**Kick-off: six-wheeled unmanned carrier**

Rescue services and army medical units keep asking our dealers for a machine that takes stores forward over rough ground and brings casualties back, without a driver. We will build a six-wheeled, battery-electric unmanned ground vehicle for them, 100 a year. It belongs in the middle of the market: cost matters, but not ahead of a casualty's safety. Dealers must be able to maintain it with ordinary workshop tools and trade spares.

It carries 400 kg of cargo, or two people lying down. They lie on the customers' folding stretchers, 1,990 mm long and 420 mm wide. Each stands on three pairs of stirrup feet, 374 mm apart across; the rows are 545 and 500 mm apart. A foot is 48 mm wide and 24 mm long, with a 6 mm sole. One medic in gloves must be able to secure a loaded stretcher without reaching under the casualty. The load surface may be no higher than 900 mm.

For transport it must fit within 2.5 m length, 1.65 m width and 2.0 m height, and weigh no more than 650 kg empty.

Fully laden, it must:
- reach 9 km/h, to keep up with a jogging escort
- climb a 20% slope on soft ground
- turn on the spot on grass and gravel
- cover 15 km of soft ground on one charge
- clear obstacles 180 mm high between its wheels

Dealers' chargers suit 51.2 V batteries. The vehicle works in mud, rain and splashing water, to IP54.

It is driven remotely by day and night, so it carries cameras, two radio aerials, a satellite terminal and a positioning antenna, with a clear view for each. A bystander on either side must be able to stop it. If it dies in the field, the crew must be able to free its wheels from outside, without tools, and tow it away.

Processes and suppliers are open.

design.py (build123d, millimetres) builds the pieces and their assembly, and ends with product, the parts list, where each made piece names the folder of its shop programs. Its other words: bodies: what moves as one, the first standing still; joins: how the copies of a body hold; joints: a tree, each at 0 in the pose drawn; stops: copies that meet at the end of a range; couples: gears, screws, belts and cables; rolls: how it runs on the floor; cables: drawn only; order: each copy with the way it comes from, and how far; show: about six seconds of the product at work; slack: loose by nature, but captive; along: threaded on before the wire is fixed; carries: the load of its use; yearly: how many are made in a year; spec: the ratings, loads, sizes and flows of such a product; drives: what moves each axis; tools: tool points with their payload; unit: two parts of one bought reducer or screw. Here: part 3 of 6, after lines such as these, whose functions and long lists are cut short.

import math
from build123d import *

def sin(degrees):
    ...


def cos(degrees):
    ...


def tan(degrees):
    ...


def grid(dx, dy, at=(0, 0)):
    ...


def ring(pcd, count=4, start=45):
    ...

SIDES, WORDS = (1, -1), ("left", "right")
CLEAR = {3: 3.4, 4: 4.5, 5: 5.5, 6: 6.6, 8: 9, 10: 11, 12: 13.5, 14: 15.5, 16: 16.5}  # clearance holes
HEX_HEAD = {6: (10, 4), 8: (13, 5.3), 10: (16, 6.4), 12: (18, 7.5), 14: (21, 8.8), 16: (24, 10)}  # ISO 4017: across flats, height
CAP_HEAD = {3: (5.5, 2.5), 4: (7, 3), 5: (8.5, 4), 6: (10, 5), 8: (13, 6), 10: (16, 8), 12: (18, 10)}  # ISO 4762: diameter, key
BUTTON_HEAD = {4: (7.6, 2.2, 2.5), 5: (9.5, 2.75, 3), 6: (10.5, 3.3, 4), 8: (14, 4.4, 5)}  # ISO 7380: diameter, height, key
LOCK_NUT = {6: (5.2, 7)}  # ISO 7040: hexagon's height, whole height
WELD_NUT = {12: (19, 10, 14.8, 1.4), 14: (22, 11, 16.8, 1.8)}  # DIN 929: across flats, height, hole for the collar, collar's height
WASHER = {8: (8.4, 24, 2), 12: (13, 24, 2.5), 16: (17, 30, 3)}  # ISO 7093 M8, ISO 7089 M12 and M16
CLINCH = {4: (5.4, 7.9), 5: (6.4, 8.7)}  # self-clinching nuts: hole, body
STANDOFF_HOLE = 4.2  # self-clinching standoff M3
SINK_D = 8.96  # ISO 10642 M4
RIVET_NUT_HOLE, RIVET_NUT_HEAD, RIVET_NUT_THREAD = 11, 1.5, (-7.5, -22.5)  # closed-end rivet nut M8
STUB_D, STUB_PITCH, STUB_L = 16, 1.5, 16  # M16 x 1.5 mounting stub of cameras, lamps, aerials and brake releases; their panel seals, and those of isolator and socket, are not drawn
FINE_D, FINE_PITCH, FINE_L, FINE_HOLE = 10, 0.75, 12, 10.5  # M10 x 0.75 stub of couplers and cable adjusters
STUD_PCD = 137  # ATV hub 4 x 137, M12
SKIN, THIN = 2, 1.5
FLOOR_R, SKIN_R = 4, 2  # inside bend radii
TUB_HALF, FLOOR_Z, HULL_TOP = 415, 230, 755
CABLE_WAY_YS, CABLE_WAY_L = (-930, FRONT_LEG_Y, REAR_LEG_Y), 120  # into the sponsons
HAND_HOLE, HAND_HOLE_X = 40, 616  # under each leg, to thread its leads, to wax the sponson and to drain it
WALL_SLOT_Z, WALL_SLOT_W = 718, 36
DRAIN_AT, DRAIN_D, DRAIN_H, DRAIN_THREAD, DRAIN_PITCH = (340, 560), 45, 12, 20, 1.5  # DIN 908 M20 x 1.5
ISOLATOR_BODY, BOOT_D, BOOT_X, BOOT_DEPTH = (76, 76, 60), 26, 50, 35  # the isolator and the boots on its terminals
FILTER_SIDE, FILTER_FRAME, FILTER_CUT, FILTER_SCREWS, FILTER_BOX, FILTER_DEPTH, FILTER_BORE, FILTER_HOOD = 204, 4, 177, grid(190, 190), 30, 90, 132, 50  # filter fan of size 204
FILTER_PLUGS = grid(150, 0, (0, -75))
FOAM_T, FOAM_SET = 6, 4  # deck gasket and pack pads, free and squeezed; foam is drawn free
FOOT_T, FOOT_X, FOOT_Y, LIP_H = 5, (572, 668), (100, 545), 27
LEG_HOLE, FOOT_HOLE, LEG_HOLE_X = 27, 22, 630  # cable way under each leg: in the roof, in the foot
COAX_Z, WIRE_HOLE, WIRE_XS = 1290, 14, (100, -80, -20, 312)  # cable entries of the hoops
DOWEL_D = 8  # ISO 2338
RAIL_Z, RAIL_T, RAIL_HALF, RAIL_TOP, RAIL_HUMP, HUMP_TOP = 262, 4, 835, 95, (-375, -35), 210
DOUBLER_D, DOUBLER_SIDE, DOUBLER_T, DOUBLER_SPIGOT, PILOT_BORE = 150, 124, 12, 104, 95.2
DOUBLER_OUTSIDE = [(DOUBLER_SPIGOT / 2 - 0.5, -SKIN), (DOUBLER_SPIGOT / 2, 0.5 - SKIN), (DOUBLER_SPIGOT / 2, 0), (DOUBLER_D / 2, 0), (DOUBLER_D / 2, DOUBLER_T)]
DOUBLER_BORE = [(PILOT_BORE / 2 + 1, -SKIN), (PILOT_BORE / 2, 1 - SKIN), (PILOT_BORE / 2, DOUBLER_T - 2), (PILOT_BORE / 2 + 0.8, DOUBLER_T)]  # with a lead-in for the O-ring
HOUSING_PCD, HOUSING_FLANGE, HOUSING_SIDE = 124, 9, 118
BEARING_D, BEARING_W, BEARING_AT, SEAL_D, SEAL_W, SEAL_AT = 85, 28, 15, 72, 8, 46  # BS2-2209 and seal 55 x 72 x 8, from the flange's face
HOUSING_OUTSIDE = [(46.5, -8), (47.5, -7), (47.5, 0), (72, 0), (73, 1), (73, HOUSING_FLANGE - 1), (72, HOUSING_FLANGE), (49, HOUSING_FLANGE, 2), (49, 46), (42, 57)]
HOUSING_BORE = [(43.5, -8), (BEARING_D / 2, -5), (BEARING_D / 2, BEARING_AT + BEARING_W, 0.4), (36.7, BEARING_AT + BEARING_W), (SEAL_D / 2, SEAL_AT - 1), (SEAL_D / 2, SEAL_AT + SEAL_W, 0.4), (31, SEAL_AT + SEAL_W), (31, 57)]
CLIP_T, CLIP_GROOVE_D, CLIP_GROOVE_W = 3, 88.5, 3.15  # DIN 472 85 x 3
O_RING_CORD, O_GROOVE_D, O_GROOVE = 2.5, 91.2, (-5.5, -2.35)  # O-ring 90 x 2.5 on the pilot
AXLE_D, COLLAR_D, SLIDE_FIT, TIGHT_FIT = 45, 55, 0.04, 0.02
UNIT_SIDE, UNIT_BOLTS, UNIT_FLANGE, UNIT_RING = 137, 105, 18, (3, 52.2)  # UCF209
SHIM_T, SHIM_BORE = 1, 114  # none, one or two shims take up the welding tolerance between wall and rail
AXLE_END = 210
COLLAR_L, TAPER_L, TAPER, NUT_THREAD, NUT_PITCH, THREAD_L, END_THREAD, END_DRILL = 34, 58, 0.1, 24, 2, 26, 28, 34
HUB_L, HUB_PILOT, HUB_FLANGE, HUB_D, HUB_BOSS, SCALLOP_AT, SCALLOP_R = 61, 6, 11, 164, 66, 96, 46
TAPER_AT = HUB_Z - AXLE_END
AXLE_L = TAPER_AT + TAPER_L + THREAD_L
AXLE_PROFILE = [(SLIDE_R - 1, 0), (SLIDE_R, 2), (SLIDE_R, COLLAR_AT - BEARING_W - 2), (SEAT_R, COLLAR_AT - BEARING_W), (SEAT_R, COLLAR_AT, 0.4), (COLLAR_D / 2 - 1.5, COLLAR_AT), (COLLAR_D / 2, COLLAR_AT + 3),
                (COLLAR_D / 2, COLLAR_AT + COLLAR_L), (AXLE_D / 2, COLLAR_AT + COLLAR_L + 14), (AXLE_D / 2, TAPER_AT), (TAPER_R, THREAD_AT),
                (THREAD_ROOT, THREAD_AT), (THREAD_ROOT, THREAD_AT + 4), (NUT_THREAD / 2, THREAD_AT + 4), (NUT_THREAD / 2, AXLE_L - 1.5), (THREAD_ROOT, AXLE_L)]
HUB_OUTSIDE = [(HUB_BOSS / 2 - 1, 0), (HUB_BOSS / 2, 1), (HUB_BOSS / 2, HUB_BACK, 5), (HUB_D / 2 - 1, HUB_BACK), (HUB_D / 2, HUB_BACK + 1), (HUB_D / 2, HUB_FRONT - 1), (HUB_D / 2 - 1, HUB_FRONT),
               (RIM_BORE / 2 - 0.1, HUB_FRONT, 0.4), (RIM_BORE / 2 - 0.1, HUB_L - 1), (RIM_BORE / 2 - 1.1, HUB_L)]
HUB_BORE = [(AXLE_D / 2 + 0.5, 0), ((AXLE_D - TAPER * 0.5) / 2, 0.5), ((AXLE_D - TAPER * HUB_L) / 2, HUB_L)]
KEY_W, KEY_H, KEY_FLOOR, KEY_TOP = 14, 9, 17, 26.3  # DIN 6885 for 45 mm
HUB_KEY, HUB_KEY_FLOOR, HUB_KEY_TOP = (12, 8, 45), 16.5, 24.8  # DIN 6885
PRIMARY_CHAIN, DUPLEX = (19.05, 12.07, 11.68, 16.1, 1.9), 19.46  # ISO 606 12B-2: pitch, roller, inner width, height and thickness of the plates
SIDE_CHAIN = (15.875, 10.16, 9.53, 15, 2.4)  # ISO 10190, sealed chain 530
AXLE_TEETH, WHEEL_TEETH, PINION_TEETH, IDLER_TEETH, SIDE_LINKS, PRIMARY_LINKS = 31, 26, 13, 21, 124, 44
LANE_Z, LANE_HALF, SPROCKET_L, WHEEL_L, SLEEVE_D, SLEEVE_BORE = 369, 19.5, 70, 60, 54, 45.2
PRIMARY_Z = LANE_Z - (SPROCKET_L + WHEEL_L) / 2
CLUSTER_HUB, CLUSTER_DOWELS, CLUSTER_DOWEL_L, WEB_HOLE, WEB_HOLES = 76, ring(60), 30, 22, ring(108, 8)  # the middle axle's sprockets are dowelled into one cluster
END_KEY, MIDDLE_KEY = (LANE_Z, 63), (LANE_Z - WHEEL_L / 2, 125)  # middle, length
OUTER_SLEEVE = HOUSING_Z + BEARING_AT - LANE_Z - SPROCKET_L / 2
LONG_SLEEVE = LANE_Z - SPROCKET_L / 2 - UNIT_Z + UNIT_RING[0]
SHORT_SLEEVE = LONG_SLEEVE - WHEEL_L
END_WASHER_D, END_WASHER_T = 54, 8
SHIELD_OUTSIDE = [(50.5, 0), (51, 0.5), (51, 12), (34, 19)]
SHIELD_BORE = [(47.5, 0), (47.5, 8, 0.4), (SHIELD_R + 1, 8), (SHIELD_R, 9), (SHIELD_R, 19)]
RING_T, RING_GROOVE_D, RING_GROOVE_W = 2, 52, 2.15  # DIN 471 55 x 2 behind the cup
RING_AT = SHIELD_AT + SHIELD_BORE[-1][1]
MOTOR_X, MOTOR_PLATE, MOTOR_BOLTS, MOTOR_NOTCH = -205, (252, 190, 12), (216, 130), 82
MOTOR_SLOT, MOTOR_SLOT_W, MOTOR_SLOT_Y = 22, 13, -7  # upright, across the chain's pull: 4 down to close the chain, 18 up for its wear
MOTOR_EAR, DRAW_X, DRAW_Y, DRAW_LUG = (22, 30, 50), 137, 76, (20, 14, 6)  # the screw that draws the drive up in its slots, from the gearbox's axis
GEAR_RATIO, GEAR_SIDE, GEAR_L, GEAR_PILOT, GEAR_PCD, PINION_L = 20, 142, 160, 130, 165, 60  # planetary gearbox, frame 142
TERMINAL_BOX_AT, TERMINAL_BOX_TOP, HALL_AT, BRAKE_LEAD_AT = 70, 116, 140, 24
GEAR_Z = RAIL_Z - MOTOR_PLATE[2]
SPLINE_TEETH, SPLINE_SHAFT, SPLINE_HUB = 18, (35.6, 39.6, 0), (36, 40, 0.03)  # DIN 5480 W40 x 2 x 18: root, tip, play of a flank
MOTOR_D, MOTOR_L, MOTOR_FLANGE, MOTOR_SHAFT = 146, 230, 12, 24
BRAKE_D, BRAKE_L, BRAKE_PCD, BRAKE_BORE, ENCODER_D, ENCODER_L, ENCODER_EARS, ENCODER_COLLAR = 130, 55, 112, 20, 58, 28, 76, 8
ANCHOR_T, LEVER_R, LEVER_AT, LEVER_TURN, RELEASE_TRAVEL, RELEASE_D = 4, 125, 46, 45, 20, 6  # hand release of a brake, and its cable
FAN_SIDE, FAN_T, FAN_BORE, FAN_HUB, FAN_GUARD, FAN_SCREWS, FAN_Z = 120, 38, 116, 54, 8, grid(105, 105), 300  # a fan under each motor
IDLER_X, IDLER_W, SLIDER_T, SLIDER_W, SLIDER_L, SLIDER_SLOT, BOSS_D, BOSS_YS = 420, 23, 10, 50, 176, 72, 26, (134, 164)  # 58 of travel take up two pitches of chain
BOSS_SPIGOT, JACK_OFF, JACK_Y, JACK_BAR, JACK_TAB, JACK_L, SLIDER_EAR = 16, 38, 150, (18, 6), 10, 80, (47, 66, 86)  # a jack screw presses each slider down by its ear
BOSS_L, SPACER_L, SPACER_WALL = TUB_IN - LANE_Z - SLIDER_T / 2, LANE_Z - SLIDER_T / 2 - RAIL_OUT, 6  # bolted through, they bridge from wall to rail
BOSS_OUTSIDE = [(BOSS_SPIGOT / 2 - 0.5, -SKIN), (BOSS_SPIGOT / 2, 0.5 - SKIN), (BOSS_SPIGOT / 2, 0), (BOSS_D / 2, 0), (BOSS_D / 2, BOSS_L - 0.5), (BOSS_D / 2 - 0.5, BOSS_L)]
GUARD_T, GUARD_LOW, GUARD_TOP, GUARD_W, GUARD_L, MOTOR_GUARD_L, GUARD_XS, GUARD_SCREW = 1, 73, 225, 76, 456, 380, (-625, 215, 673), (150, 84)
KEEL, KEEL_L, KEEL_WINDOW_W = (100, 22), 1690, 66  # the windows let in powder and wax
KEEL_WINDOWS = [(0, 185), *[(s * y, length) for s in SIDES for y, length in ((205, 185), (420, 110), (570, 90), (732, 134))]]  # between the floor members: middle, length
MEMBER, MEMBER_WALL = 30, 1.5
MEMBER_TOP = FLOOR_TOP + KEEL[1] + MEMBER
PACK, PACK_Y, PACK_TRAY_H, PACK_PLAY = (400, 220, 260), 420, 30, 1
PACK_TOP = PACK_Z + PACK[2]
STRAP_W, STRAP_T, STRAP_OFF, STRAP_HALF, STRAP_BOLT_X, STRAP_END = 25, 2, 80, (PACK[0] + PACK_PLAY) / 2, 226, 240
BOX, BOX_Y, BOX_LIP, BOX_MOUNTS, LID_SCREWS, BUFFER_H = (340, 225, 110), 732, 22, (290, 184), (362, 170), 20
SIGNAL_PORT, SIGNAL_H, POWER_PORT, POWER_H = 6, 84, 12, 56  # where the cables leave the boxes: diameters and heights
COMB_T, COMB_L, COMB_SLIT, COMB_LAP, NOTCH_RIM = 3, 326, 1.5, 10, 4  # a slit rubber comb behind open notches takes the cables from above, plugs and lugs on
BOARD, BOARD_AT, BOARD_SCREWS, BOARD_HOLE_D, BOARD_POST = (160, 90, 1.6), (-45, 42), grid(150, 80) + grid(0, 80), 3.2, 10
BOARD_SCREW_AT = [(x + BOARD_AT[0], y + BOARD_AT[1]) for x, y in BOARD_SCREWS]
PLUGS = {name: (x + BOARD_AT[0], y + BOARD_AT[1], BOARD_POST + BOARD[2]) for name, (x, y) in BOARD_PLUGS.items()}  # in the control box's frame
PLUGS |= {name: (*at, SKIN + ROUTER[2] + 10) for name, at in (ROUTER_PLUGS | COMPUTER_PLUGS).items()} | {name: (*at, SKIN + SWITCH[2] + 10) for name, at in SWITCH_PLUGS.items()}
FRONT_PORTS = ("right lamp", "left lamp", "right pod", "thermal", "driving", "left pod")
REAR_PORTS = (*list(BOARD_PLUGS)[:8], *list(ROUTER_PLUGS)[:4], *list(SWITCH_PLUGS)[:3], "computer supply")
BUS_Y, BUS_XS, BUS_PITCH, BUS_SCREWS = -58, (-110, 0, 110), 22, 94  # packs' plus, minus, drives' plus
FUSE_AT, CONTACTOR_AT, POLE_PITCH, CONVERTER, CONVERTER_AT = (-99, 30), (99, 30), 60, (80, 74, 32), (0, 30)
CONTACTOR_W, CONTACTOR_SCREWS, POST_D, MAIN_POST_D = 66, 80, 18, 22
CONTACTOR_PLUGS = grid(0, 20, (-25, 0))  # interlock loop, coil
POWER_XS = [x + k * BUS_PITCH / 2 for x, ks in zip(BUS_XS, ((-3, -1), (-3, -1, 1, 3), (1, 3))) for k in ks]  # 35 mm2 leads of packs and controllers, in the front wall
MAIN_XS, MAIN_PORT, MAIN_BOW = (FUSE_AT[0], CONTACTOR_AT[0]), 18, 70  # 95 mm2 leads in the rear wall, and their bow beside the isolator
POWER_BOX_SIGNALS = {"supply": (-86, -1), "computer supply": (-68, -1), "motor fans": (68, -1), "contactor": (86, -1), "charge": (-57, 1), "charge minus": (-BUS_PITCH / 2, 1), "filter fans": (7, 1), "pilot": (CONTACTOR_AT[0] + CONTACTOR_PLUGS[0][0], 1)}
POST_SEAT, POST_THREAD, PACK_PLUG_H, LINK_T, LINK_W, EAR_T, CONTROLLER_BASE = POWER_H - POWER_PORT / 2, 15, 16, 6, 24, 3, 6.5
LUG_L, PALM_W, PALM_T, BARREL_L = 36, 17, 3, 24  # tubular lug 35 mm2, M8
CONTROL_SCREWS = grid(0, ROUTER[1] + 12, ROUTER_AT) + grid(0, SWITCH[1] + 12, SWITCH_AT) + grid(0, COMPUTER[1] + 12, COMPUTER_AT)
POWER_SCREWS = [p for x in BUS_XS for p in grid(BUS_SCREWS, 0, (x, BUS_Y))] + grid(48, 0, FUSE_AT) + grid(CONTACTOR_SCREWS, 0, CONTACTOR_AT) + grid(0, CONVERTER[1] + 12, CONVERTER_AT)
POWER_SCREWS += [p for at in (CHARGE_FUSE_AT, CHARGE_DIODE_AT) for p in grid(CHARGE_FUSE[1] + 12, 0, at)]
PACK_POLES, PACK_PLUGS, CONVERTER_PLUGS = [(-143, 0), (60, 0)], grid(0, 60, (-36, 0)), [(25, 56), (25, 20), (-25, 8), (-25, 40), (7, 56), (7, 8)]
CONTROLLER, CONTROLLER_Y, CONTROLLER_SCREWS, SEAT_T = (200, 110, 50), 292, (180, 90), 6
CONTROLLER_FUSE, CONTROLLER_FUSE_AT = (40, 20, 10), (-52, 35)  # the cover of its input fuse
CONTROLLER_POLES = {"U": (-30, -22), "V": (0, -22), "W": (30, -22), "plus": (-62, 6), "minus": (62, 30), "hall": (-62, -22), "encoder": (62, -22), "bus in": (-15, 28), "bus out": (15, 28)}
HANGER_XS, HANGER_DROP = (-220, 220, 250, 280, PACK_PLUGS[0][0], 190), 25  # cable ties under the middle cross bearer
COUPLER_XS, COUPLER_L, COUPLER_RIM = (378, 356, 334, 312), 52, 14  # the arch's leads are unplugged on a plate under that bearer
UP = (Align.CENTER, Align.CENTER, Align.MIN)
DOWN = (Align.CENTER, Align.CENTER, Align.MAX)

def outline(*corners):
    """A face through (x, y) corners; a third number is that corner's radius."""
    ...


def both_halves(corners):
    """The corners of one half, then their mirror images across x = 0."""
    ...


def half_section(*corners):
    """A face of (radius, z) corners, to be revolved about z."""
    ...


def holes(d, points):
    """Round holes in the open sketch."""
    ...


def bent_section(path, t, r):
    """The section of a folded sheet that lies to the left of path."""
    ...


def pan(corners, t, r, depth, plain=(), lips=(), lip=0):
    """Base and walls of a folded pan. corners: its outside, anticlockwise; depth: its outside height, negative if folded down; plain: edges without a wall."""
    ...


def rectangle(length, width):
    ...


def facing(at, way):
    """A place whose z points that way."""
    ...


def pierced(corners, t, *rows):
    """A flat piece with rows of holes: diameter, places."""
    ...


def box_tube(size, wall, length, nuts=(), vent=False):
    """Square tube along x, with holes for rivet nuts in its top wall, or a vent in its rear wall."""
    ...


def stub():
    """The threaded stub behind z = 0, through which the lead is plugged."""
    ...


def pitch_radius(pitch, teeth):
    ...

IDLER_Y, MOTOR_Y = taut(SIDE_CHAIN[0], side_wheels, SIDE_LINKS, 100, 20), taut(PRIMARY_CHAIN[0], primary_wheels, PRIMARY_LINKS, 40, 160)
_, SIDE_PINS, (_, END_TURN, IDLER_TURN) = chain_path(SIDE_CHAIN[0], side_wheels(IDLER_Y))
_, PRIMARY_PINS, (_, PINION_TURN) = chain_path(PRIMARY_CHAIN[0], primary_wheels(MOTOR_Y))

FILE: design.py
def make_box_member():
    return box_tube(MEMBER, MEMBER_WALL, 2 * RAIL_Z, (-BOX_MOUNTS[0] / 2, BOX_MOUNTS[0] / 2))


def make_keel():
    with BuildPart() as keel:
        extrude(Plane.XZ * bent_section(both_halves([(KEEL[0] / 2, 0), (KEEL[0] / 2, KEEL[1])]), THIN, SKIN_R), KEEL_L / 2, both=True)
        with BuildSketch(Plane.XY.offset(KEEL[1])):
            for y, length in KEEL_WINDOWS:
                with Locations((0, y)):
                    RectangleRounded(KEEL_WINDOW_W, length, 20)
        extrude(amount=-THIN, mode=Mode.SUBTRACT)
    return keel.part


def make_doubler():
    with BuildPart() as doubler:
        revolve(half_section(*DOUBLER_OUTSIDE, *DOUBLER_BORE[::-1]), Axis.Z)
        Box(DOUBLER_SIDE, DOUBLER_SIDE, DOUBLER_D, mode=Mode.INTERSECT)
        with Locations(*ring(HOUSING_PCD)):
            Hole(5)  # the wall closes them behind
    return doubler.part


def sleeve_profile(outer, bore, length, edge=0.5):
    """Outside and bore of a chamfered sleeve, each from z = 0 up."""
    return ([(outer / 2 - edge, 0), (outer / 2, edge), (outer / 2, length - edge), (outer / 2 - edge, length)],
            [(bore / 2 + edge, 0), (bore / 2, edge), (bore / 2, length - edge), (bore / 2 + edge, length)])


def turned(outside, bore):
    with BuildPart() as piece:
        revolve(half_section(*outside, *bore[::-1]), Axis.Z)
    return piece.part


def make_drain_boss():
    return turned(*sleeve_profile(DRAIN_D, DRAIN_THREAD, DRAIN_H))


def make_idler_boss():
    with BuildPart() as boss:
        revolve(half_section((0, -SKIN), *BOSS_OUTSIDE, (0, BOSS_L)), Axis.Z)
        with Locations((0, 0, BOSS_L)):
            Hole(6, END_THREAD)
            Hole(5.1, END_DRILL)
    return boss.part


def make_idler_spacer():
    with BuildPart() as spacer:
        Cylinder(BOSS_D / 2, SPACER_L, align=UP)
        Hole(BOSS_D / 2 - SPACER_WALL)
    return spacer.part


# ---- Axles
def make_outer_sleeve():
    return turned(*sleeve_profile(SLEEVE_D, SLEEVE_BORE, OUTER_SLEEVE))


def make_long_sleeve():
    return turned(*sleeve_profile(SLEEVE_D, SLEEVE_BORE, LONG_SLEEVE))


def make_short_sleeve():
    return turned(*sleeve_profile(SLEEVE_D, SLEEVE_BORE, SHORT_SLEEVE))


def make_mud_shield():
    return turned(SHIELD_OUTSIDE, SHIELD_BORE)


def make_bearing_shim():
    corners = [(*corner, (UNIT_SIDE - UNIT_BOLTS) / 2) for corner in rectangle(UNIT_SIDE, UNIT_SIDE)]
    return pierced(corners, SHIM_T, (SHIM_BORE, [(0, 0)]), (CLEAR[14], grid(UNIT_BOLTS, UNIT_BOLTS)))


def make_end_washer():
    with BuildPart() as washer:
        with BuildSketch():
            Circle(END_WASHER_D / 2)
            holes(CLEAR[12], [(0, 0)])
        extrude(amount=END_WASHER_T)
    return washer.part


def make_bearing_housing():
    with BuildPart() as housing:
        revolve(half_section(*HOUSING_OUTSIDE, *HOUSING_BORE[::-1]), Axis.Z)
        Box(HOUSING_SIDE, HOUSING_SIDE, DOUBLER_D, mode=Mode.INTERSECT)
        with Locations((0, 0, BEARING_AT)):
            Cylinder(CLIP_GROOVE_D / 2, CLIP_GROOVE_W, align=DOWN, mode=Mode.SUBTRACT)
        with BuildSketch(Plane.XY.offset(O_GROOVE[0])):
            Circle(PILOT_BORE / 2)
            Circle(O_GROOVE_D / 2, mode=Mode.SUBTRACT)
        extrude(amount=O_GROOVE[1] - O_GROOVE[0], mode=Mode.SUBTRACT)
        with Locations(*ring(HOUSING_PCD)):
            Hole(CLEAR[10] / 2)
    return housing.part


def keyway(floor, at, length, width):
    """A closed keyway in the +x side of the open shaft."""
    extrude(Plane(origin=(floor, 0, at), x_dir=(0, 0, 1), z_dir=(1, 0, 0)) * key_outline(length, width), 20, mode=Mode.SUBTRACT)


def key_outline(length, width):
    with BuildSketch() as slot:
        SlotOverall(length, width)
    return slot.sketch


def axle(key):
    with BuildPart() as shaft:
        revolve(half_section((0, 0), *AXLE_PROFILE, (0, AXLE_L)), Axis.Z)
        with BuildSketch(Plane.XY.offset(RING_AT - AXLE_END)):
            Circle(COLLAR_D)
            Circle(RING_GROOVE_D / 2, mode=Mode.SUBTRACT)
        extrude(amount=RING_GROOVE_W, mode=Mode.SUBTRACT)
        Hole(6, END_THREAD)
        Hole(5.1, END_DRILL)
        keyway(KEY_FLOOR, key[0] - AXLE_END, key[1], KEY_W)
        keyway(HUB_KEY_FLOOR, TAPER_AT + TAPER_L / 2, HUB_KEY[2], HUB_KEY[0])
    return shaft.part


def make_end_axle():
    return axle(END_KEY)


def make_middle_axle():
    return axle(MIDDLE_KEY)


def make_hub():
    with BuildPart() as hub:
        revolve(half_section(*HUB_OUTSIDE, *HUB_BORE[::-1]), Axis.Z)
        with BuildSketch():
            with Locations(*ring(2 * SCALLOP_AT, 4, 0)):
                Circle(SCALLOP_R)
            with Locations(*ring(STUD_PCD)):
                Circle(6)
            Rectangle(HUB_KEY_TOP, HUB_KEY[0], align=(Align.MIN, Align.CENTER))
        extrude(amount=HUB_L, mode=Mode.SUBTRACT)
    return hub.part


def make_key(width, height, length):
    with BuildPart() as key:
        extrude(Plane(origin=(0, 0, 0), x_dir=(0, 0, 1), z_dir=(1, 0, 0)) * key_outline(length - 0.2, width), height)
        chamfer(key.faces().sort_by(Axis.X)[0].edges() + key.faces().sort_by(Axis.X)[-1].edges(), 0.4)
    return key.part


def make_ring(outer, bore, width, edge=0.5):
    return turned(*sleeve_profile(outer, bore, width, edge))


def make_circlip():
    with BuildPart() as clip:
        with BuildSketch():
            Circle(CLIP_GROOVE_D / 2 - 0.05)
            holes(77, [(0, -1.2)])
            with Locations(*grid(19, 0, (0, -37))):
                Circle(4.5)
                Circle(1.75, mode=Mode.SUBTRACT)
            with Locations((0, -40)):
                Rectangle(11, 16, mode=Mode.SUBTRACT)
        extrude(amount=CLIP_T)
    return clip.part


def make_shaft_circlip():
    with BuildPart() as clip:
        with BuildSketch():
            with Locations((0, 1.2)):
                Circle(RING_GROOVE_D / 2 + 3.8)
            with Locations(*grid(11, 0, (0, -29))):
                Circle(4)
                Circle(1.25, mode=Mode.SUBTRACT)
            holes(RING_GROOVE_D + 0.1, [(0, 0)])
            with Locations((0, -29)):
                Rectangle(4, 12, mode=Mode.SUBTRACT)
        extrude(amount=RING_T)
    return clip.part


def make_shaft_seal():
    r, out = COLLAR_D / 2, SEAL_D / 2
    with BuildPart() as seal:
        revolve(half_section((out, 0), (out, SEAL_W - 0.8), (out - 0.6, SEAL_W), (r, SEAL_W), (r, SEAL_W - 0.8), (r + 1.6, 5.5), (r, 2.2), (r + 1.8, 0.4), (r + 3, 0.8), (r + 3, 5.8), (out - 2.2, 5.8), (out - 2.2, 0)), Axis.Z)
    return seal.part


def make_o_ring():
    with BuildPart() as seal:
        Torus((O_GROOVE_D + O_RING_CORD) / 2, O_RING_CORD / 2)
    return seal.part


def make_flange_unit():
    """UCF209 housing with its insert's outer ring."""
    with BuildPart() as housing:
        with BuildSketch():
            RectangleRounded(UNIT_SIDE, UNIT_SIDE, (UNIT_SIDE - UNIT_BOLTS) / 2)
            holes(16, grid(UNIT_BOLTS, UNIT_BOLTS))
        extrude(amount=UNIT_FLANGE)
        with Locations((0, 0, UNIT_FLANGE)):
            Cone(52.5, 49, 20, align=UP)
        with Locations(facing((0, -45, 29), (0, -1, 0))):  # grease nipple
            Cylinder(3.5, 12, align=UP)
            Cylinder(2.2, 16, align=UP)
        revolve(half_section((0, 0), (57, 0), (57, 6), (41, 6), (41, 11), (28.45, 12), (28.45, 32), (41, 33), (39.5, 38), (0, 38)), Axis.Z, mode=Mode.SUBTRACT)
    return housing.part


# ---- Chain drive
def spline(root, tip, play):
    """Section of a splined shaft, or of its bore; the flanks are drawn straight."""
    half = [(d / 2, 0.9 + play + (SPLINE_SHAFT[1] - d) / 2 * tan(30)) for d in (root, tip)]
    tooth = [(r, -w) for r, w in half] + half[::-1]
    return outline(*[tuple(Vector(p).rotate(Axis.Z, k * 360 / SPLINE_TEETH))[:2] for k in range(SPLINE_TEETH) for p in tooth])


def sprocket(size, teeth, rows, hub, length, bore):
    """Teeth for a chain of that size, in rows along a hub that is centred on z = 0; a tooth gap points along +x."""
    pitch, roller, width = size[:3]
    r, seat = pitch_radius(pitch, teeth), 0.505 * roller + 0.05
    flank, tip = (r - seat * cos(62), seat * sin(62)), (r + 0.22 * pitch, seat * sin(62) + 0.205 * pitch)
    with BuildSketch() as toothed:
        with BuildLine():
            for k in range(teeth):
                a, b, c, d, e = (Vector(p).rotate(Axis.Z, k * 360 / teeth) for p in ((tip[0], -tip[1]), (flank[0], -flank[1]), (r - seat, 0), flank, tip))
                Line(a, b)
                ThreePointArc(b, c, d)
                Polyline(d, e, a.rotate(Axis.Z, 360 / teeth))
        make_face()
    with BuildPart() as wheel:
        revolve(half_section(*sleeve_profile(hub, bore, length, 1)[0], (0, length), (0, 0)).moved(Pos(0, 0, -length / 2)), Axis.Z)
        for z in rows:
            extrude(Pos(0, 0, z) * toothed.sketch, 0.92 * width / 2, both=True)
        revolve(half_section(*sleeve_profile(hub, bore, length, 0.8)[1], (0, length), (0, 0)).moved(Pos(0, 0, -length / 2)), Axis.Z, mode=Mode.SUBTRACT)
    return wheel.part


def axle_sprocket(size, teeth, rows, hub, length, dowelled=0):
    """Its keyway points along +x. dowelled: the end that takes the cluster's dowels, 1 or -1."""
    with BuildPart() as wheel:
        add(sprocket(size, teeth, rows, hub, length, AXLE_D))
        Box(KEY_TOP, KEY_W, length, align=(Align.MIN, Align.CENTER, Align.CENTER), mode=Mode.SUBTRACT)
        with Locations(*WEB_HOLES):
            Hole(WEB_HOLE / 2)
        if dowelled:
            with Locations(*[(x, y, dowelled * length / 2) for x, y in CLUSTER_DOWELS]):
                Cylinder(DOWEL_D / 2, CLUSTER_DOWEL_L + 2, mode=Mode.SUBTRACT)
    return wheel.part


def make_end_sprocket():
    return axle_sprocket(SIDE_CHAIN, AXLE_TEETH, [LANE_HALF], 68, SPROCKET_L)


def make_twin_sprocket():
    return axle_sprocket(SIDE_CHAIN, AXLE_TEETH, [-LANE_HALF, LANE_HALF], CLUSTER_HUB, SPROCKET_L, -1)


def make_primary_sprocket():
    return axle_sprocket(PRIMARY_CHAIN, WHEEL_TEETH, [-DUPLEX / 2, DUPLEX / 2], CLUSTER_HUB, WHEEL_L, 1)


def make_pinion():
    with BuildPart() as pinion:
        add(sprocket(PRIMARY_CHAIN, PINION_TEETH, [-DUPLEX / 2, DUPLEX / 2], 58, PINION_L, SPLINE_HUB[0]))
        extrude(spline(*SPLINE_HUB), PINION_L / 2, both=True, mode=Mode.SUBTRACT)
    return pinion.part


def make_idler():
    return sprocket(SIDE_CHAIN, IDLER_TEETH, [0], 52, 20, 26.1)


def chain(size, pins, rows):
    pitch, roller, width, height, plate = size
    with BuildPart() as inner:
        for z in rows:
            for s in SIDES:
                extrude(Pos(0, 0, z + s * width / 2) * key_outline(pitch + height, height), s * plate)
            with Locations(*[(x, 0, z) for x, _ in grid(pitch, 0)]):
                Cylinder(roller / 2, width + plate)
        with Locations(*grid(pitch, 0)):
            Hole(roller / 4)
    with BuildPart() as outer:
        for z in rows:
            for s in SIDES:
                extrude(Pos(0, 0, z + s * (width / 2 + plate + 0.15)) * key_outline(pitch + height - 2, height - 2), s * plate)
        with Locations(*grid(pitch, 0)):
            Cylinder(roller / 4 - 0.15, 2 * rows[-1] + width + 4 * plate + 3.3)
    links = [Location((p + q) / 2, (0, 0, math.degrees(math.atan2(q.Y - p.Y, q.X - p.X)))) for p, q in zip(pins, pins[1:] + pins[:1])]
    return Part(Compound([(outer if k % 2 else inner).part.solids()[n].moved(place) for k, place in enumerate(links) for n in range(1 if k % 2 else len(rows))]).wrapped)


def make_side_chain():
    return chain(SIDE_CHAIN, SIDE_PINS, [0])


def make_primary_chain():
    return chain(PRIMARY_CHAIN, PRIMARY_PINS, [-DUPLEX / 2, DUPLEX / 2])


def make_idler_slider():
    half, (reach, low, high) = SLIDER_W / 2, SLIDER_EAR
    with BuildPart() as slider:
        with BuildSketch():
            add(outline((half, -22, 20), (half, SLIDER_L, 10), (-half, SLIDER_L, 10), (-half, high, 3), (-reach, high, 3), (-reach, low, 8), (-half, low, 8), (-half, -22, 20)))
            holes(16, [(0, 0)])
            with Locations((0, SLIDER_L)):
                SlotCenterToCenter(2 * (SLIDER_L - SLIDER_SLOT), CLEAR[12], rotation=90, mode=Mode.SUBTRACT)
        extrude(amount=SLIDER_T)
    return slider.part


def make_motor_plate():
    edge, (reach, low, high) = MOTOR_PLATE[0] / 2, MOTOR_EAR
    with BuildPart() as plate:
        with BuildSketch():
            with Locations((0, MOTOR_SLOT_Y)):
                RectangleRounded(*MOTOR_PLATE[:2], 16)
                with Locations(*grid(*MOTOR_BOLTS)):
                    SlotCenterToCenter(MOTOR_SLOT, MOTOR_SLOT_W, rotation=90, mode=Mode.SUBTRACT)
            add(outline((edge, low), (edge + reach, low, 3), (edge + reach, high, 3), (edge, high)))
            holes(GEAR_PILOT + 0.3, [(0, 0)])
            holes(CLEAR[12], ring(GEAR_PCD))
        extrude(amount=MOTOR_PLATE[2])
        with Locations(facing((DRAW_X, high, MOTOR_PLATE[2] / 2), (0, 1, 0))):
            Hole(3, high - low)
    return plate.part


# ---- Drive unit; the output points along +z
ENCODER_SET_SCREW = facing((0, -10, ENCODER_L + ENCODER_COLLAR / 2), (0, -1, 0))


def make_gearbox():
    with BuildPart() as housing:
        revolve(half_section((0, 6), (GEAR_PILOT / 2 - 1, 6), (GEAR_PILOT / 2, 5), (GEAR_PILOT / 2, -1), (69, -1), (69, -100), (60, -108), (60, -GEAR_L), (0, -GEAR_L)), Axis.Z)
        with BuildSketch(Plane.XY, Plane.XY.offset(22 - GEAR_L)):
            RectangleRounded(GEAR_SIDE, GEAR_SIDE, 12)
        extrude(amount=-22)
        with Locations(*ring(GEAR_PCD)):
            Hole(6, 22)
        with Locations(*[(x, y, -GEAR_L) for x, y in ring(GEAR_PCD)]):
            Hole(4, 22)
        revolve(half_section((0, 6), (25.05, 6), (25.05, -19.9), (55.05, -19.9), (55.05, -90.1), (22.05, -90.1), (22.05, -99.9), (30.05, -99.9), (30.05, -112.1), (22.05, -112.1), (22.05, 5 - GEAR_L), (55, 5 - GEAR_L), (55, -GEAR_L), (0, -GEAR_L)), Axis.Z, mode=Mode.SUBTRACT)
    return housing.part


def make_gearbox_output():
    """Planet carrier and shaft."""
    shoulder = PRIMARY_Z - PINION_L / 2 - GEAR_Z
    end = shoulder + PINION_L - 1
    with BuildPart() as shaft:
        revolve(half_section((0, -90), (55, -90), (55, -20), (25, -20), (25, shoulder), (0, shoulder)), Axis.Z)
        extrude(Pos(0, 0, shoulder) * spline(*SPLINE_SHAFT), end - shoulder)
        revolve(half_section((18.5, end), (21, end - 2.5), (21, end)), Axis.Z, mode=Mode.SUBTRACT)  # lead-in
        with Locations((0, 0, end)):
            Hole(6, END_THREAD)
    return shaft.part


def make_gearbox_input():
    """Sun shaft with the keyed bore for the motor."""
    with BuildPart() as sun:
        revolve(half_section((0, -90.5), (22, -90.5), (22, -100), (30, -100), (30, -112), (22, -112), (22, 6 - GEAR_L), (MOTOR_SHAFT / 2, 6 - GEAR_L), (MOTOR_SHAFT / 2, 51 - GEAR_L), (0, 51 - GEAR_L)), Axis.Z)
        with Locations((0, 0, -GEAR_L)):
            Box(15.3, 8, 51, align=(Align.MIN, Align.CENTER, Align.MIN), mode=Mode.SUBTRACT)
    return sun.part


def make_motor():
    with BuildPart() as stator:
        with BuildSketch():
            RectangleRounded(GEAR_SIDE, GEAR_SIDE, 12)
            holes(CLEAR[8], ring(GEAR_PCD))
        extrude(amount=-MOTOR_FLANGE)
        revolve(half_section((0, 4), (54, 4), (54.97, 3), (54.97, -1), (64, -1), (64, 14 - MOTOR_L), (MOTOR_D / 2, 14 - MOTOR_L), (MOTOR_D / 2, -MOTOR_L), (0, -MOTOR_L)), Axis.Z)
        with BuildSketch(Plane.XY.offset(-26)):
            with PolarLocations(MOTOR_D / 2 - 6, 24, 7.5):
                Rectangle(11, 4)
        extrude(amount=48 - MOTOR_L)
        with Locations((0, 82, -TERMINAL_BOX_AT)):
            Box(92, 44, 64)
        with Locations(*[facing((CONTROLLER_POLES[phase][0], TERMINAL_BOX_TOP, -TERMINAL_BOX_AT), (0, -1, 0)) for phase in "UVW"]):
            Cylinder(10, 14, align=UP)
        with Locations(facing((0, 88, -HALL_AT), (0, -1, 0))):
            Cylinder(6, 28, align=UP)
        with Locations(*[(x, y, -MOTOR_L) for x, y in ring(BRAKE_PCD, 3, 30)]):
            Hole(3, 13)
        revolve(half_section((0, 4), (12.55, 4), (12.55, -24.9), (42.5, -24.9), (42.5, 24.9 - MOTOR_L), (12.55, 24.9 - MOTOR_L), (12.55, -MOTOR_L), (0, -MOTOR_L)), Axis.Z, mode=Mode.SUBTRACT)
    return stator.part


def make_motor_rotor():
    brake, end = -MOTOR_L - ANCHOR_T - 30, -MOTOR_L - ANCHOR_T - BRAKE_L - ENCODER_L - ENCODER_COLLAR
    with BuildPart() as rotor:
        revolve(half_section((0, 50), (11, 50), (MOTOR_SHAFT / 2, 49), (MOTOR_SHAFT / 2, 6), (12.5, 6), (12.5, -25), (42, -25), (42, 25 - MOTOR_L), (12.5, 25 - MOTOR_L), (12.5, -MOTOR_L),
                             (BRAKE_BORE / 2, -MOTOR_L), (BRAKE_BORE / 2, brake), (6, brake - 4), (6, end), (0, end)), Axis.Z)
        keyway(8, 28, 32, 8)
        keyway(6.5, -MOTOR_L - ANCHOR_T - 13, 20, 6)
    return rotor.part


def make_brake():
    """Friction plate, armature plate and coil body; it hangs below z = 0."""
    with BuildPart() as body:
        revolve(half_section((21.5, -10), (BRAKE_D / 2 - 0.5, -10), (BRAKE_D / 2 - 0.5, -17), (BRAKE_D / 2, -17.3), (BRAKE_D / 2, 1.5 - BRAKE_L), (BRAKE_D / 2 - 1.5, -BRAKE_L), (21.5, -BRAKE_L)), Axis.Z)
        revolve(half_section((25, 0), (BRAKE_D / 2, 0), (BRAKE_D / 2, -1.5), (25, -1.5)), Axis.Z)
        with Locations(*ring(BRAKE_PCD, 3, 30)):
            Cylinder(5.5, 12, align=DOWN)
            Hole(3.2)
        with Locations(facing((0, 88, -BRAKE_LEAD_AT), (0, -1, 0))):
            Cylinder(6, 26, align=UP)
        with Locations(*[facing((x, y, -LEVER_AT), (x, y, 0)) for x, y in ring(BRAKE_D, 2, LEVER_TURN + 90)]):
            Hole(3.05, 5)
        with Locations(*[(x, 0, -BRAKE_L) for x, _ in grid(ENCODER_EARS, 0)]):
            Hole(2, 11)
    return body.part


def make_brake_lever():
    """The yoke of the hand release: it points along x and rocks about y."""
    inner = BRAKE_D / 2 + 0.3
    with BuildPart() as lever:
        with BuildSketch():
            Circle(inner + 6)
            Circle(inner + 1, mode=Mode.SUBTRACT)
            with Locations((-6, 0)):
                Rectangle(BRAKE_D, 2 * BRAKE_D, align=(Align.MAX, Align.CENTER), mode=Mode.SUBTRACT)
            add(outline((inner + 3, -6), (LEVER_R, -6), (LEVER_R, 6), (inner + 3, 6)))
            with Locations((LEVER_R, 0)):
                Circle(9)
                Circle(RELEASE_D / 2, mode=Mode.SUBTRACT)
        extrude(amount=4, both=True)
        with Locations(*[facing((0, s * inner, 0), (0, s, 0)) for s in SIDES]):
            Cylinder(3.8, 3, align=UP)
            Cylinder(3, 5, align=DOWN)
    return lever.part

def make_cable_anchor():
    """It lies between motor and brake; its arm, along x, holds the release cable's sheath."""
    with BuildPart() as anchor:
        with BuildSketch():
            Circle(BRAKE_D / 2)
            add(outline((0, -45), (LEVER_R + 14, -12, 10), (LEVER_R + 14, 12, 10), (0, 45)))
            holes(50, [(0, 0)])
            holes(CLEAR[6], ring(BRAKE_PCD, 3, 30 - LEVER_TURN))
            holes(FINE_HOLE, [(LEVER_R, 0)])
        extrude(amount=ANCHOR_T)
    return anchor.part


def make_cable_adjuster():
    with BuildPart() as adjuster:
        extrude(hexagon(14), 5)
        Cylinder(FINE_D / 2, 2 * FINE_L)
        Hole(RELEASE_D / 2)
    return adjuster.part


def make_release_barrel():
    """The handle's guide, through the tail; its rod locks in it with a quarter turn."""
    with BuildPart() as barrel:
        extrude(hexagon(22), 6)
        stub()
        Cylinder(6.5, STUB_L + RELEASE_TRAVEL + 14, align=DOWN)
        Hole(RELEASE_D / 2)
        Hole(4.05, STUB_L)
        with Locations((0, 0, -STUB_L)):
            Cylinder(5.05, RELEASE_TRAVEL + 4, align=DOWN, mode=Mode.SUBTRACT)
    return barrel.part


def make_release_handle():
    collar = -STUB_L - RELEASE_TRAVEL
    with BuildPart() as handle:
        with Locations((0, 0, 36)):
            Cylinder(8, 76, rotation=(0, 90, 0))
        fillet(handle.edges().filter_by(GeomType.CIRCLE), 4)
        revolve(half_section((0, collar - 4), (5, collar - 4), (5, collar), (4, collar), (4, 16), (7, 18), (7, 36), (0, 36)), Axis.Z)
    return handle.part


def make_brake_disc():
    with BuildPart() as rotor:
        revolve(half_section((BRAKE_BORE / 2, -1.5), (47.5, -1.5), (47.5, -10), (21, -10), (21, -25), (BRAKE_BORE / 2, -25)), Axis.Z)
        Box(12.8, 6, 50, align=(Align.MIN, Align.CENTER, Align.CENTER), mode=Mode.SUBTRACT)
    return rotor.part


def make_encoder():
    with BuildPart() as case:
        with BuildSketch():
            SlotCenterToCenter(ENCODER_EARS, 14)
            holes(CLEAR[4], grid(ENCODER_EARS, 0))
        extrude(amount=-2)
        Cylinder(ENCODER_D / 2, ENCODER_L, align=DOWN)
        Hole(10.05)
        with Locations(facing((0, 42, -ENCODER_L / 2), (0, -1, 0))):
            Cylinder(6, 16, align=UP)
    return case.part


def make_encoder_hub():
    with BuildPart() as hub:
        add(make_ring(20, 12, ENCODER_L + ENCODER_COLLAR))
        with Locations(ENCODER_SET_SCREW):
            Hole(1.5, 5)
    return hub.part


def guard(length, *windows):
    """Its leg lies on the rail's inner face, below z = 0; its top carries the loom, and leaves chains and jack screws open from above. windows: X, Y, length and height of what it leaves free."""
    path = [(0, 0), (GUARD_TOP - GUARD_LOW - GUARD_T, 0), (GUARD_TOP - GUARD_LOW - GUARD_T, GUARD_W)]
    with BuildPart() as cover:
        extrude(Plane.YZ * bent_section(path[::-1], GUARD_T, SKIN_R), length / 2, both=True)
        with BuildSketch():
            with Locations(*grid(2 * GUARD_SCREW[0], 0, (0, GUARD_SCREW[1] - GUARD_LOW))):
                Circle(CLEAR[4] / 2)
            for x, y, *size in windows:
                with Locations((x, y - GUARD_LOW)):
                    RectangleRounded(*size, 10)
        extrude(amount=-GUARD_T, mode=Mode.SUBTRACT)
    return cover.part


def make_chain_guard():
    return guard(GUARD_L, (GUARD_L / 2, sum(BOSS_YS) / 2, 80, 64))


def make_motor_guard():
    return guard(MOTOR_GUARD_L, (0, MOTOR_Y, MOTOR_PLATE[0] + 8, MOTOR_PLATE[1] + MOTOR_SLOT + 4), (DRAW_X - 5, MOTOR_Y + 56, 46, 70))


# ---- Cooling. One filter fan blows into the hull, the other is turned round and blows out, and a fan blows on each motor's fins
def fan_spider(bore):
    """Finger guard, struts, motor and spindle of a fan."""
    with BuildPart() as spider:
        with BuildSketch():
            for r in range(bore // 2 - FAN_GUARD, FAN_HUB // 2, -FAN_GUARD):
                Circle(r + 1)
                Circle(r - 1, mode=Mode.SUBTRACT)
            Circle(FAN_HUB / 2)
            Rectangle(bore + 1, 5)
            Rectangle(5, bore + 1)
        extrude(amount=4.5)
        Cylinder(4, 25, align=UP)
    return spider.part


def make_motor_fan():
    with BuildPart() as frame:
        with BuildSketch():
            RectangleRounded(FAN_SIDE, FAN_SIDE, 6)
            holes(FAN_BORE, [(0, 0)])
            holes(4.3, FAN_SCREWS)
        extrude(amount=FAN_T)
        add(fan_spider(FAN_BORE))
        with Locations(*[facing((s * FAN_SIDE / 2, 30, FAN_T / 2), (s, 0, 0)) for s in SIDES]):
            Cylinder(4.5, 10, align=UP)  # plugs
    return frame.part


def make_fan_rotor(bore):
    with BuildPart() as rotor:
        with Locations((0, 0, 21)):
            with PolarLocations(bore / 4 + 10, 5):
                Box(bore / 2 - 20, 42, 1.5, rotation=(38, 0, 0))
            Cylinder(bore / 2 - 1.5, 32, mode=Mode.INTERSECT)
            Cylinder(FAN_HUB / 2, 32)
        Hole(4, 25)
    return rotor.part


def make_filter_fan():
    """Frame, filter box and duct; the tail's outer face is z = 0."""
    box = FILTER_CUT - 1
    with BuildPart() as frame:
        with BuildSketch():
            RectangleRounded(FILTER_SIDE, FILTER_SIDE, 6)
            holes(CLEAR[4], FILTER_SCREWS)
        extrude(amount=FILTER_FRAME)
        with BuildSketch():
            RectangleRounded(box, box, 8)
        extrude(amount=-FILTER_BOX)
        Cylinder(FILTER_BORE / 2 + 3, FILTER_DEPTH, align=DOWN)
        Hole(FILTER_BORE / 2)
        Box(box - 8, box - 8, 2 * FILTER_BOX - 6, mode=Mode.SUBTRACT)
        add(Pos(0, 0, -FILTER_DEPTH) * fan_spider(FILTER_BORE))
        with Locations(*[(x, y, -FILTER_BOX) for x, y in FILTER_PLUGS]):
            Cylinder(4.5, 10, align=DOWN)
    return frame.part


def make_filter_mat():
    with BuildPart() as mat:
        Box(FILTER_CUT - 9, FILTER_CUT - 9, 12, align=DOWN)
    return mat.part


def make_filter_hood():
    """Open only downward, which is +y."""
    half = (FILTER_CUT - 1) / 2
    with BuildPart() as hood:
        for wall, mode in ((0, Mode.ADD), (2, Mode.SUBTRACT)):
            extrude(Plane.YZ * outline((half, 0), (half, FILTER_HOOD - wall), (wall - half / 2, FILTER_HOOD - wall, 10), (wall - half, 15 - wall, 10), (wall - half, 0)), half - wall, both=True, mode=mode)
    return hood.part


# ---- Supply and control
def make_pack_tray():
    base, walls = pan(rectangle(PACK[0], PACK[1] + PACK_PLAY + 2 * THIN), THIN, SKIN_R, PACK_TRAY_H, plain=(1, 3))
    with BuildPart() as tray:
        with BuildSketch():
            add(base)
            RectangleRounded(PACK[0] - 60, 2 * STRAP_OFF - MEMBER - 10, 20, mode=Mode.SUBTRACT)
        extrude(amount=THIN)
        add(walls)
    return tray.part


def make_pack_pad():
    with BuildPart() as pad:
        with BuildSketch():
            RectangleRounded(PACK[0] - 10, STRAP_W, 5)
        extrude(amount=FOAM_T)
    return pad.part


def make_pack_strap():
    height = PACK_TOP - MEMBER_TOP - RIVET_NUT_HEAD
    with BuildPart() as strap:
        extrude(Plane.XZ * bent_section(both_halves([(-STRAP_END, 0), (-STRAP_HALF, 0), (-STRAP_HALF, height)]), STRAP_T, STRAP_T), STRAP_W / 2, both=True)
        with Locations(*grid(2 * STRAP_BOLT_X, 0)):
            Hole(CLEAR[8] / 2)
    return strap.part


def posts(points, seat, foot, d):
    """Terminal posts, tapped M8, on the open part."""
    with Locations(*[(x, y, seat) for x, y in points]):
        Cylinder(d / 2, seat - foot, align=DOWN)
        Hole(4, POST_THREAD)


def sockets(points, z, r=6):
    """Keyed sockets, with their plugs in them, on the open part."""
    with Locations(*[(x, y, z) for x, y in points]):
        Cylinder(r, 6, align=UP)
        Cylinder(r - 1.5, 10, align=UP)


def make_battery_pack():
    with BuildPart() as pack:
        Box(*PACK, align=UP)
        chamfer(pack.edges(), 3)
        with Locations(*[(x, y, PACK[2]) for x, y in PACK_POLES]):  # keyed, touch-proof power sockets, with their angled plugs in them
            Cylinder(13, 30, align=UP)
            with Locations(facing((0, 0, PACK_PLUG_H), (0, 1, 0))):
                Cylinder(10, LUG_L, align=UP)
        sockets(PACK_PLUGS, PACK[2])
        with Locations(*[(x, 0, PACK[2] - 45) for x, _ in grid(PACK[0], 0)]):
            Box(30, 100, 26, mode=Mode.SUBTRACT)  # hand holds
    return pack.part


def notches(ports, side):
    """Left end, right end and sill of each notch in one wall of a box; neighbouring ports share one."""
    found = []
    for x, reach, z in sorted((x, d / 2 + NOTCH_RIM, z) for d, x, wall, z in ports if wall == side):
        left = found.pop()[0] if found and x - reach - found[-1][1] < 2 * NOTCH_RIM and found[-1][2] == z - reach else x - reach
        found.append((left, x + reach, z - reach))
    return found


def equipment_box(screws, ports, studs=()):
    base, walls = pan(rectangle(*BOX[:2]), SKIN, SKIN_R, BOX[2], lips=(1, 3), lip=BOX_LIP - SKIN_R)
    with BuildPart() as box:
        with BuildSketch():
            add(base)
            holes(CLEAR[8], grid(*BOX_MOUNTS))
            holes(CLINCH[4][0], screws)
            if studs:
                holes(STANDOFF_HOLE, studs)
        extrude(amount=SKIN)
        add(walls)
        for side in SIDES:
            with BuildSketch(Plane.XZ.offset(-side * BOX[1] / 2)):
                add([outline((left, sill, 5), (right, sill, 5), (right, BOX[2]), (left, BOX[2])) for left, right, sill in notches(ports, side)])
            extrude(amount=SKIN, both=True, mode=Mode.SUBTRACT)
        with Locations(*[(x, y, BOX[2]) for x, y in grid(*LID_SCREWS)]):
            Hole(CLINCH[5][0] / 2, SKIN)
    return box.part


CONTROL_PORTS = [(SIGNAL_PORT, PLUGS[name][0], side, SIGNAL_H) for side, row in ((1, REAR_PORTS), (-1, FRONT_PORTS)) for name in row]
POWER_BOX_PORTS = [(SIGNAL_PORT, x, side, SIGNAL_H) for x, side in POWER_BOX_SIGNALS.values()] + [(POWER_PORT, x, -1, POWER_H) for x in POWER_XS]
POWER_BOX_PORTS += [(MAIN_PORT, x, 1, POST_SEAT + MAIN_PORT / 2) for x in MAIN_XS]


def make_control_box():
    return equipment_box(CONTROL_SCREWS, CONTROL_PORTS, BOARD_SCREW_AT)


def make_power_box():
    return equipment_box(POWER_SCREWS, POWER_BOX_PORTS)


def comb(ports, side):
    """Drawn in x and the height in its box."""
    row = [(d, x, z) for d, x, wall, z in ports if wall == side]
    low = min(sill for _, _, sill in notches(ports, side)) - COMB_LAP
    with BuildPart() as strip:
        with BuildSketch():
            add(outline(*both_halves([(COMB_L / 2, low, 3), (COMB_L / 2, BOX[2])])))
            for d, x, z in row:
                with Locations((x, z)):
                    Circle(d / 2, mode=Mode.SUBTRACT)
                    Rectangle(COMB_SLIT, BOX[2], align=(Align.CENTER, Align.MIN), mode=Mode.SUBTRACT)
        extrude(amount=COMB_T)
    return strip.part


def make_front_control_comb():
    return comb(CONTROL_PORTS, -1)


def make_rear_control_comb():
    return comb(CONTROL_PORTS, 1)


def make_front_power_comb():
    return comb(POWER_BOX_PORTS, -1)


def make_rear_power_comb():
    return comb(POWER_BOX_PORTS, 1)


def make_box_lid():
    with BuildPart() as lid:
        with BuildSketch():
            RectangleRounded(BOX[0] + 2 * BOX_LIP, BOX[1], 5)
            holes(CLEAR[5], grid(*LID_SCREWS))
        extrude(amount=THIN)
    return lid.part


def make_controller_board():
    with BuildPart() as board:
        with BuildSketch():
            Rectangle(*BOARD[:2])
            holes(BOARD_HOLE_D, BOARD_SCREWS)
        extrude(amount=BOARD[2])
    return board.part


def make_module(size, plugs):
    """A cased electronic unit with two ears."""
    with BuildPart() as case:
        Box(*size, align=UP)
        fillet(case.edges().filter_by(Axis.Z), 3)
        with BuildSketch():
            RectangleRounded(24, size[1] + 22, 4)
            holes(CLEAR[4], grid(0, size[1] + 12))
        extrude(amount=EAR_T)
        sockets(plugs, size[2])
    return case.part


def about(at, plugs):
    return [(x - at[0], y - at[1]) for x, y in plugs]


def make_bus_bar():
    with BuildPart() as bar:
        with BuildSketch():
            RectangleRounded(BUS_SCREWS + 12, 26, 4)
            holes(CLEAR[4], grid(BUS_SCREWS, 0))
        extrude(amount=EAR_T)
        Box(85, 24, 42, align=UP)
        posts([(k * BUS_PITCH / 2, 0) for k in (-3, -1, 1, 3)], POST_SEAT - SKIN, 42, POST_D)
    return bar.part


def make_fuse():
    with BuildPart() as fuse:
        with BuildSketch():
            RectangleRounded(60, 20, 4)
            holes(CLEAR[4], grid(48, 0))
        extrude(amount=EAR_T)
        Box(34, POLE_PITCH + 24, 38, align=UP)
        Box(30, 30, 64, align=UP)
        posts(grid(0, POLE_PITCH), POST_SEAT - SKIN, 38, MAIN_POST_D)
    return fuse.part


def make_contactor():
    with BuildPart() as contactor:
        with BuildSketch():
            RectangleRounded(CONTACTOR_SCREWS + 12, 20, 4)
            holes(CLEAR[4], grid(CONTACTOR_SCREWS, 0))
        extrude(amount=EAR_T)
        with BuildSketch():
            RectangleRounded(CONTACTOR_W, POLE_PITCH + 26, 12)
        extrude(amount=42)
        Box(30, 4, 62, align=UP)
        posts(grid(0, POLE_PITCH), POST_SEAT - SKIN, 42, MAIN_POST_D)
        sockets(CONTACTOR_PLUGS, 42)
    return contactor.part


def make_cable_lug(d, length, width, t):
    """Its barrel, for a cable of diameter d, points along +x."""
    half, neck = width / 2, length - BARREL_L + 4
    with BuildPart() as lug:
        with BuildSketch():
            add(outline((-half, -half, half - 0.5), (neck, -half, 3), (neck, half, 3), (-half, half, half - 0.5)))
            holes(8.4, [(0, 0)])
        extrude(amount=t)
        with Locations(facing((length, 0, d / 2), (-1, 0, 0))):
            Cylinder(d / 2 - 0.2, BARREL_L, align=UP)
    return lug.part


def make_copper_link():
    pitch = FUSE_AT[1] - POLE_PITCH / 2 - BUS_Y
    with BuildPart() as link:
        with BuildSketch():
            with Locations((0, pitch / 2)):
                RectangleRounded(LINK_W, pitch + 26, 4)
            holes(CLEAR[8], [(0, 0), (0, pitch)])
        extrude(amount=LINK_T)
    return link.part


def make_controller_seat():
    """It is welded flat on the side wall and leads the controller's heat into it."""
    with BuildPart() as plate:
        with BuildSketch():
            RectangleRounded(*CONTROLLER[:2], 6)
            holes(5, grid(*CONTROLLER_SCREWS))
        extrude(amount=SEAT_T)
    return plate.part


def make_motor_controller():
    with BuildPart() as case:
        with BuildSketch():
            RectangleRounded(*CONTROLLER[:2], 6)
            holes(CLEAR[5], grid(*CONTROLLER_SCREWS))
        extrude(amount=-CONTROLLER_BASE)
        with BuildSketch():
            RectangleRounded(CONTROLLER[0] - 44, CONTROLLER[1] - 4, 10)
        extrude(amount=-CONTROLLER[2])
        for name, (x, y) in CONTROLLER_POLES.items():
            with Locations((x, y, -CONTROLLER[2])):
                Cylinder(10 if name in ("U", "V", "W", "plus", "minus") else 6, 10, align=DOWN)
        with Locations((*CONTROLLER_FUSE_AT, -CONTROLLER[2])):
            Box(*CONTROLLER_FUSE, align=DOWN)
    return case.part


def make_isolator():
    """Its body lies behind the panel, whose outer face is z = 0; boots cover its studs and their lugs."""
    with BuildPart() as switch:
        with Locations((0, 0, -SKIN)):
            Box(*ISOLATOR_BODY, align=DOWN)
            Cylinder(15, 15, align=UP)
        Box(24, 8, 38, align=UP)
        with Locations((0, 0, -BOOT_DEPTH)):
            Cylinder(BOOT_D / 2, 2 * BOOT_X, rotation=(0, 90, 0))
    return switch.part


def make_charge_socket():
    with BuildPart() as socket:
        revolve(half_section((0, -26), (14, -26), (15, -25), (15, 0), (21, 0), (21, 4), (18, 4), (18, 18, 3), (0, 18)), Axis.Z)
    return socket.part


def make_coupler_plate():
    """Drawn in x and the height above the ground."""
    inner, outer, low = min(COUPLER_XS) - COUPLER_RIM, max(COUPLER_XS) + COUPLER_RIM, WALL_SLOT_Z - COUPLER_RIM
    return pierced([(inner, low, 8), (outer, low, 8), (outer, HULL_TOP), (inner, HULL_TOP)], THIN, (FINE_HOLE, [(x, WALL_SLOT_Z) for x in COUPLER_XS]))


def make_coupler(plug):
    """A bulkhead coupler with both its plugs in it; these pass the holes in the hoops and the leg bushes."""
    with BuildPart() as coupler:
        extrude(hexagon(13), 3)
        Cylinder(FINE_D / 2, FINE_L, align=DOWN)
        Cylinder(plug / 2, COUPLER_L)
    return coupler.part


def make_drain_plug():
    with BuildPart() as plug:
        revolve(half_section((0, -14), (9, -14), (DRAIN_THREAD / 2, -13), (DRAIN_THREAD / 2, 0), (12.5, 0), (12.5, 4), (0, 4)), Axis.Z)
        hex_socket(10, 4, 7.5)
    return plug.part


def make_drain_grommet():
    """It closes a hand hole in the sheet above z = 0, and lets water out through its lips."""
    r = HAND_HOLE / 2
    return turned([(3, -5), (5, -2), (r + 2, -2), (r + 3, 0), (r, 0), (r, THIN), (r + 1, THIN), (r - 1, THIN + 1)], [(0.4, -5), (2, -0.5), (r - 3, 0), (r - 2, THIN + 1)])


def make_cable_bush():
    r = WIRE_HOLE / 2 + 0.7  # drawn unsqueezed
    return turned([(r - 1.2, -7), (r, -5.5), (r, 0), (r + 1.2, 0), (r + 0.2, 2)], [(2.6, -7), (2.6, 2)])


def make_leg_bush():
    """Its shank seals in the arch's foot, above z = 0, and its head in the roof; drawn unsqueezed."""
    shank, head = FOOT_HOLE / 2 + 0.5, LEG_HOLE / 2 + 0.8
    return turned([(head - 1.5, -5), (head, -2.5), (head, 0), (shank, 0), (shank, FOOT_T + 1), (shank - 1, FOOT_T + 2.5)], [(8.5, -5), (8.5, FOOT_T + 2.5)])


def make_slot_grommet():
    """It lines a cable way in the wall, which lies from z = 0 up."""
    with BuildPart() as grommet:
        for over, start, t in ((8, -1.5, 1.5), (0, 0, SKIN), (2.4, SKIN, 1.5)):
            extrude(Pos(0, 0, start) * key_outline(CABLE_WAY_L + over, WALL_SLOT_W + over), t)
        extrude(key_outline(CABLE_WAY_L - 5, WALL_SLOT_W - 5), 2 * SKIN, both=True, mode=Mode.SUBTRACT)
    return grommet.part


def make_cable_hanger():
    """A cable tie that hangs from its self-adhesive base at z = 0."""
    with BuildPart() as hanger:
        with BuildSketch(Plane.XZ):
            with Locations((0, -HANGER_DROP / 2 - 1.5)):
                SlotOverall(HANGER_DROP - 0.4, 14.8, rotation=90)
                SlotOverall(HANGER_DROP - 3, 12.2, rotation=90, mode=Mode.SUBTRACT)
        extrude(amount=2.4, both=True)
        Box(28, 28, 3, align=DOWN)
    return hanger.part


def make_rubber_mount():
    with BuildPart() as mount:
        revolve(half_section((0, -18), (4, -18), (4, 0), (12.5, 0), (12.5, BUFFER_H), (4, BUFFER_H), (4, BUFFER_H - 10), (0, BUFFER_H - 10)), Axis.Z)
    return mount.part


def make_loom_clip():
    with BuildPart() as clip:
        Box(76, 16, 9, align=UP)
        Box(56, 16, 7, align=UP, mode=Mode.SUBTRACT)
    return clip.part


# ---- Fasteners
def hexagon(across):
    with BuildSketch() as shape:
        RegularPolygon(across / 2, 6, major_radius=False)
    return shape.sketch


def hex_socket(key, top, depth):
    extrude(Pos(0, 0, top) * hexagon(key), -depth, mode=Mode.SUBTRACT)


def shank(d, length):
    return [(0, -length), (d / 2 - 0.5, -length), (d / 2, 0.5 - length)]


def make_hex_bolt(d, length):
    with BuildPart() as bolt:
        extrude(hexagon(HEX_HEAD[d][0]), HEX_HEAD[d][1])
        revolve(half_section(*shank(d, length), (d / 2, 0), (0, 0)), Axis.Z)
    return bolt.part


def make_cap_screw(d, length):
    head, key = CAP_HEAD[d]
    with BuildPart() as screw:
        revolve(half_section(*shank(d, length), (d / 2, 0), (head / 2, 0), (head / 2, 0.9 * d), (head / 2 - 0.1 * d, d), (0, d)), Axis.Z)
        hex_socket(key, d, 0.55 * d)
    return screw.part


def make_button_screw(d, length):
    head, height, key = BUTTON_HEAD[d]
    with BuildPart() as screw:
        revolve(half_section(*shank(d, length), (d / 2, 0), (head / 2, 0), (head / 2, 0.15 * height), (0.42 * head, 0.6 * height), (0.24 * head, height), (0, height)), Axis.Z)
        hex_socket(key, height, 0.6 * height)
    return screw.part


def make_countersunk_screw(length):
    with BuildPart() as screw:
        revolve(half_section(*shank(4, length), (2, 2 - SINK_D / 2), (SINK_D / 2, 0), (0, 0)), Axis.Z)
        hex_socket(2.5, 0, 1.8)
    return screw.part


def make_set_screw():
    with BuildPart() as screw:
        revolve(half_section((0, -4), (1.15, -4), (1.5, -3.65), (1.5, 0), (0, 0)), Axis.Z)
        hex_socket(1.5, 0, 1.5)
    return screw.part


def make_dowel(length):
    with BuildPart() as pin:
        Cylinder(DOWEL_D / 2, length, align=UP)
        chamfer(pin.edges().filter_by(GeomType.CIRCLE), DOWEL_D / 10)
    return pin.part


def make_nut(d, across, height, collar=None, depth=None):
    """collar: (radius, z) corners of a flange, cap or nylon insert."""
    with BuildPart() as nut:
        extrude(hexagon(across), height)
        if collar:
            revolve(half_section((0, collar[0][1]), *collar, (0, collar[-1][1])), Axis.Z)
        Hole(d / 2, depth)
    return nut.part


def make_lock_nut(d):
    across, (low, high) = HEX_HEAD[d][0], LOCK_NUT[d]
    return make_nut(d, across, low, [(0.47 * across, low), (0.4 * across, high)])


def make_weld_nut(d):
    across, height, hole, collar = WELD_NUT[d]
    return make_nut(d, across, height, [(hole / 2 - 0.05, -collar), (hole / 2 - 0.05, 0)])


def make_wheel_nut():
    return make_nut(12, 17, 20, [(11, 0), (11, 3), (8.2, 5), (8.2, 24), (4, 29)], 24)


def make_axle_nut():
    return make_nut(NUT_THREAD, 36, 20, [(25, 0), (25, 3), (15, 6)])


def make_washer(d):
    bore, outer, t = WASHER[d]
    return turned([(outer / 2, 0), (outer / 2, t)], [(bore / 2, 0), (bore / 2, t)])


def make_rivet_nut():
    r, (start, floor) = RIVET_NUT_HOLE / 2, RIVET_NUT_THREAD  # drawn without the bulge that setting raises behind the sheet
    return turned([(0, floor - 2), (r - 0.5, floor - 2), (r, floor - 1.5), (r, 0), (8, 0), (8, RIVET_NUT_HEAD)], [(0, floor), (4, floor), (4, start), (4.5, start), (4.5, RIVET_NUT_HEAD)])


def make_clinch_nut(d):
    hole, body = CLINCH[d]
    return turned([(hole / 2, -0.9), (hole / 2, 0), (body / 2, 0), (body / 2, 2)], [(d / 2, -0.9), (d / 2, 2)])


def make_board_standoff():
    return turned([(STANDOFF_HOLE / 2, 0), (STANDOFF_HOLE / 2, BOARD_POST)], [(1.5, 0), (1.5, BOARD_POST)])


# ---- Places
def copies(piece, places):
    return [place * piece for place in places]
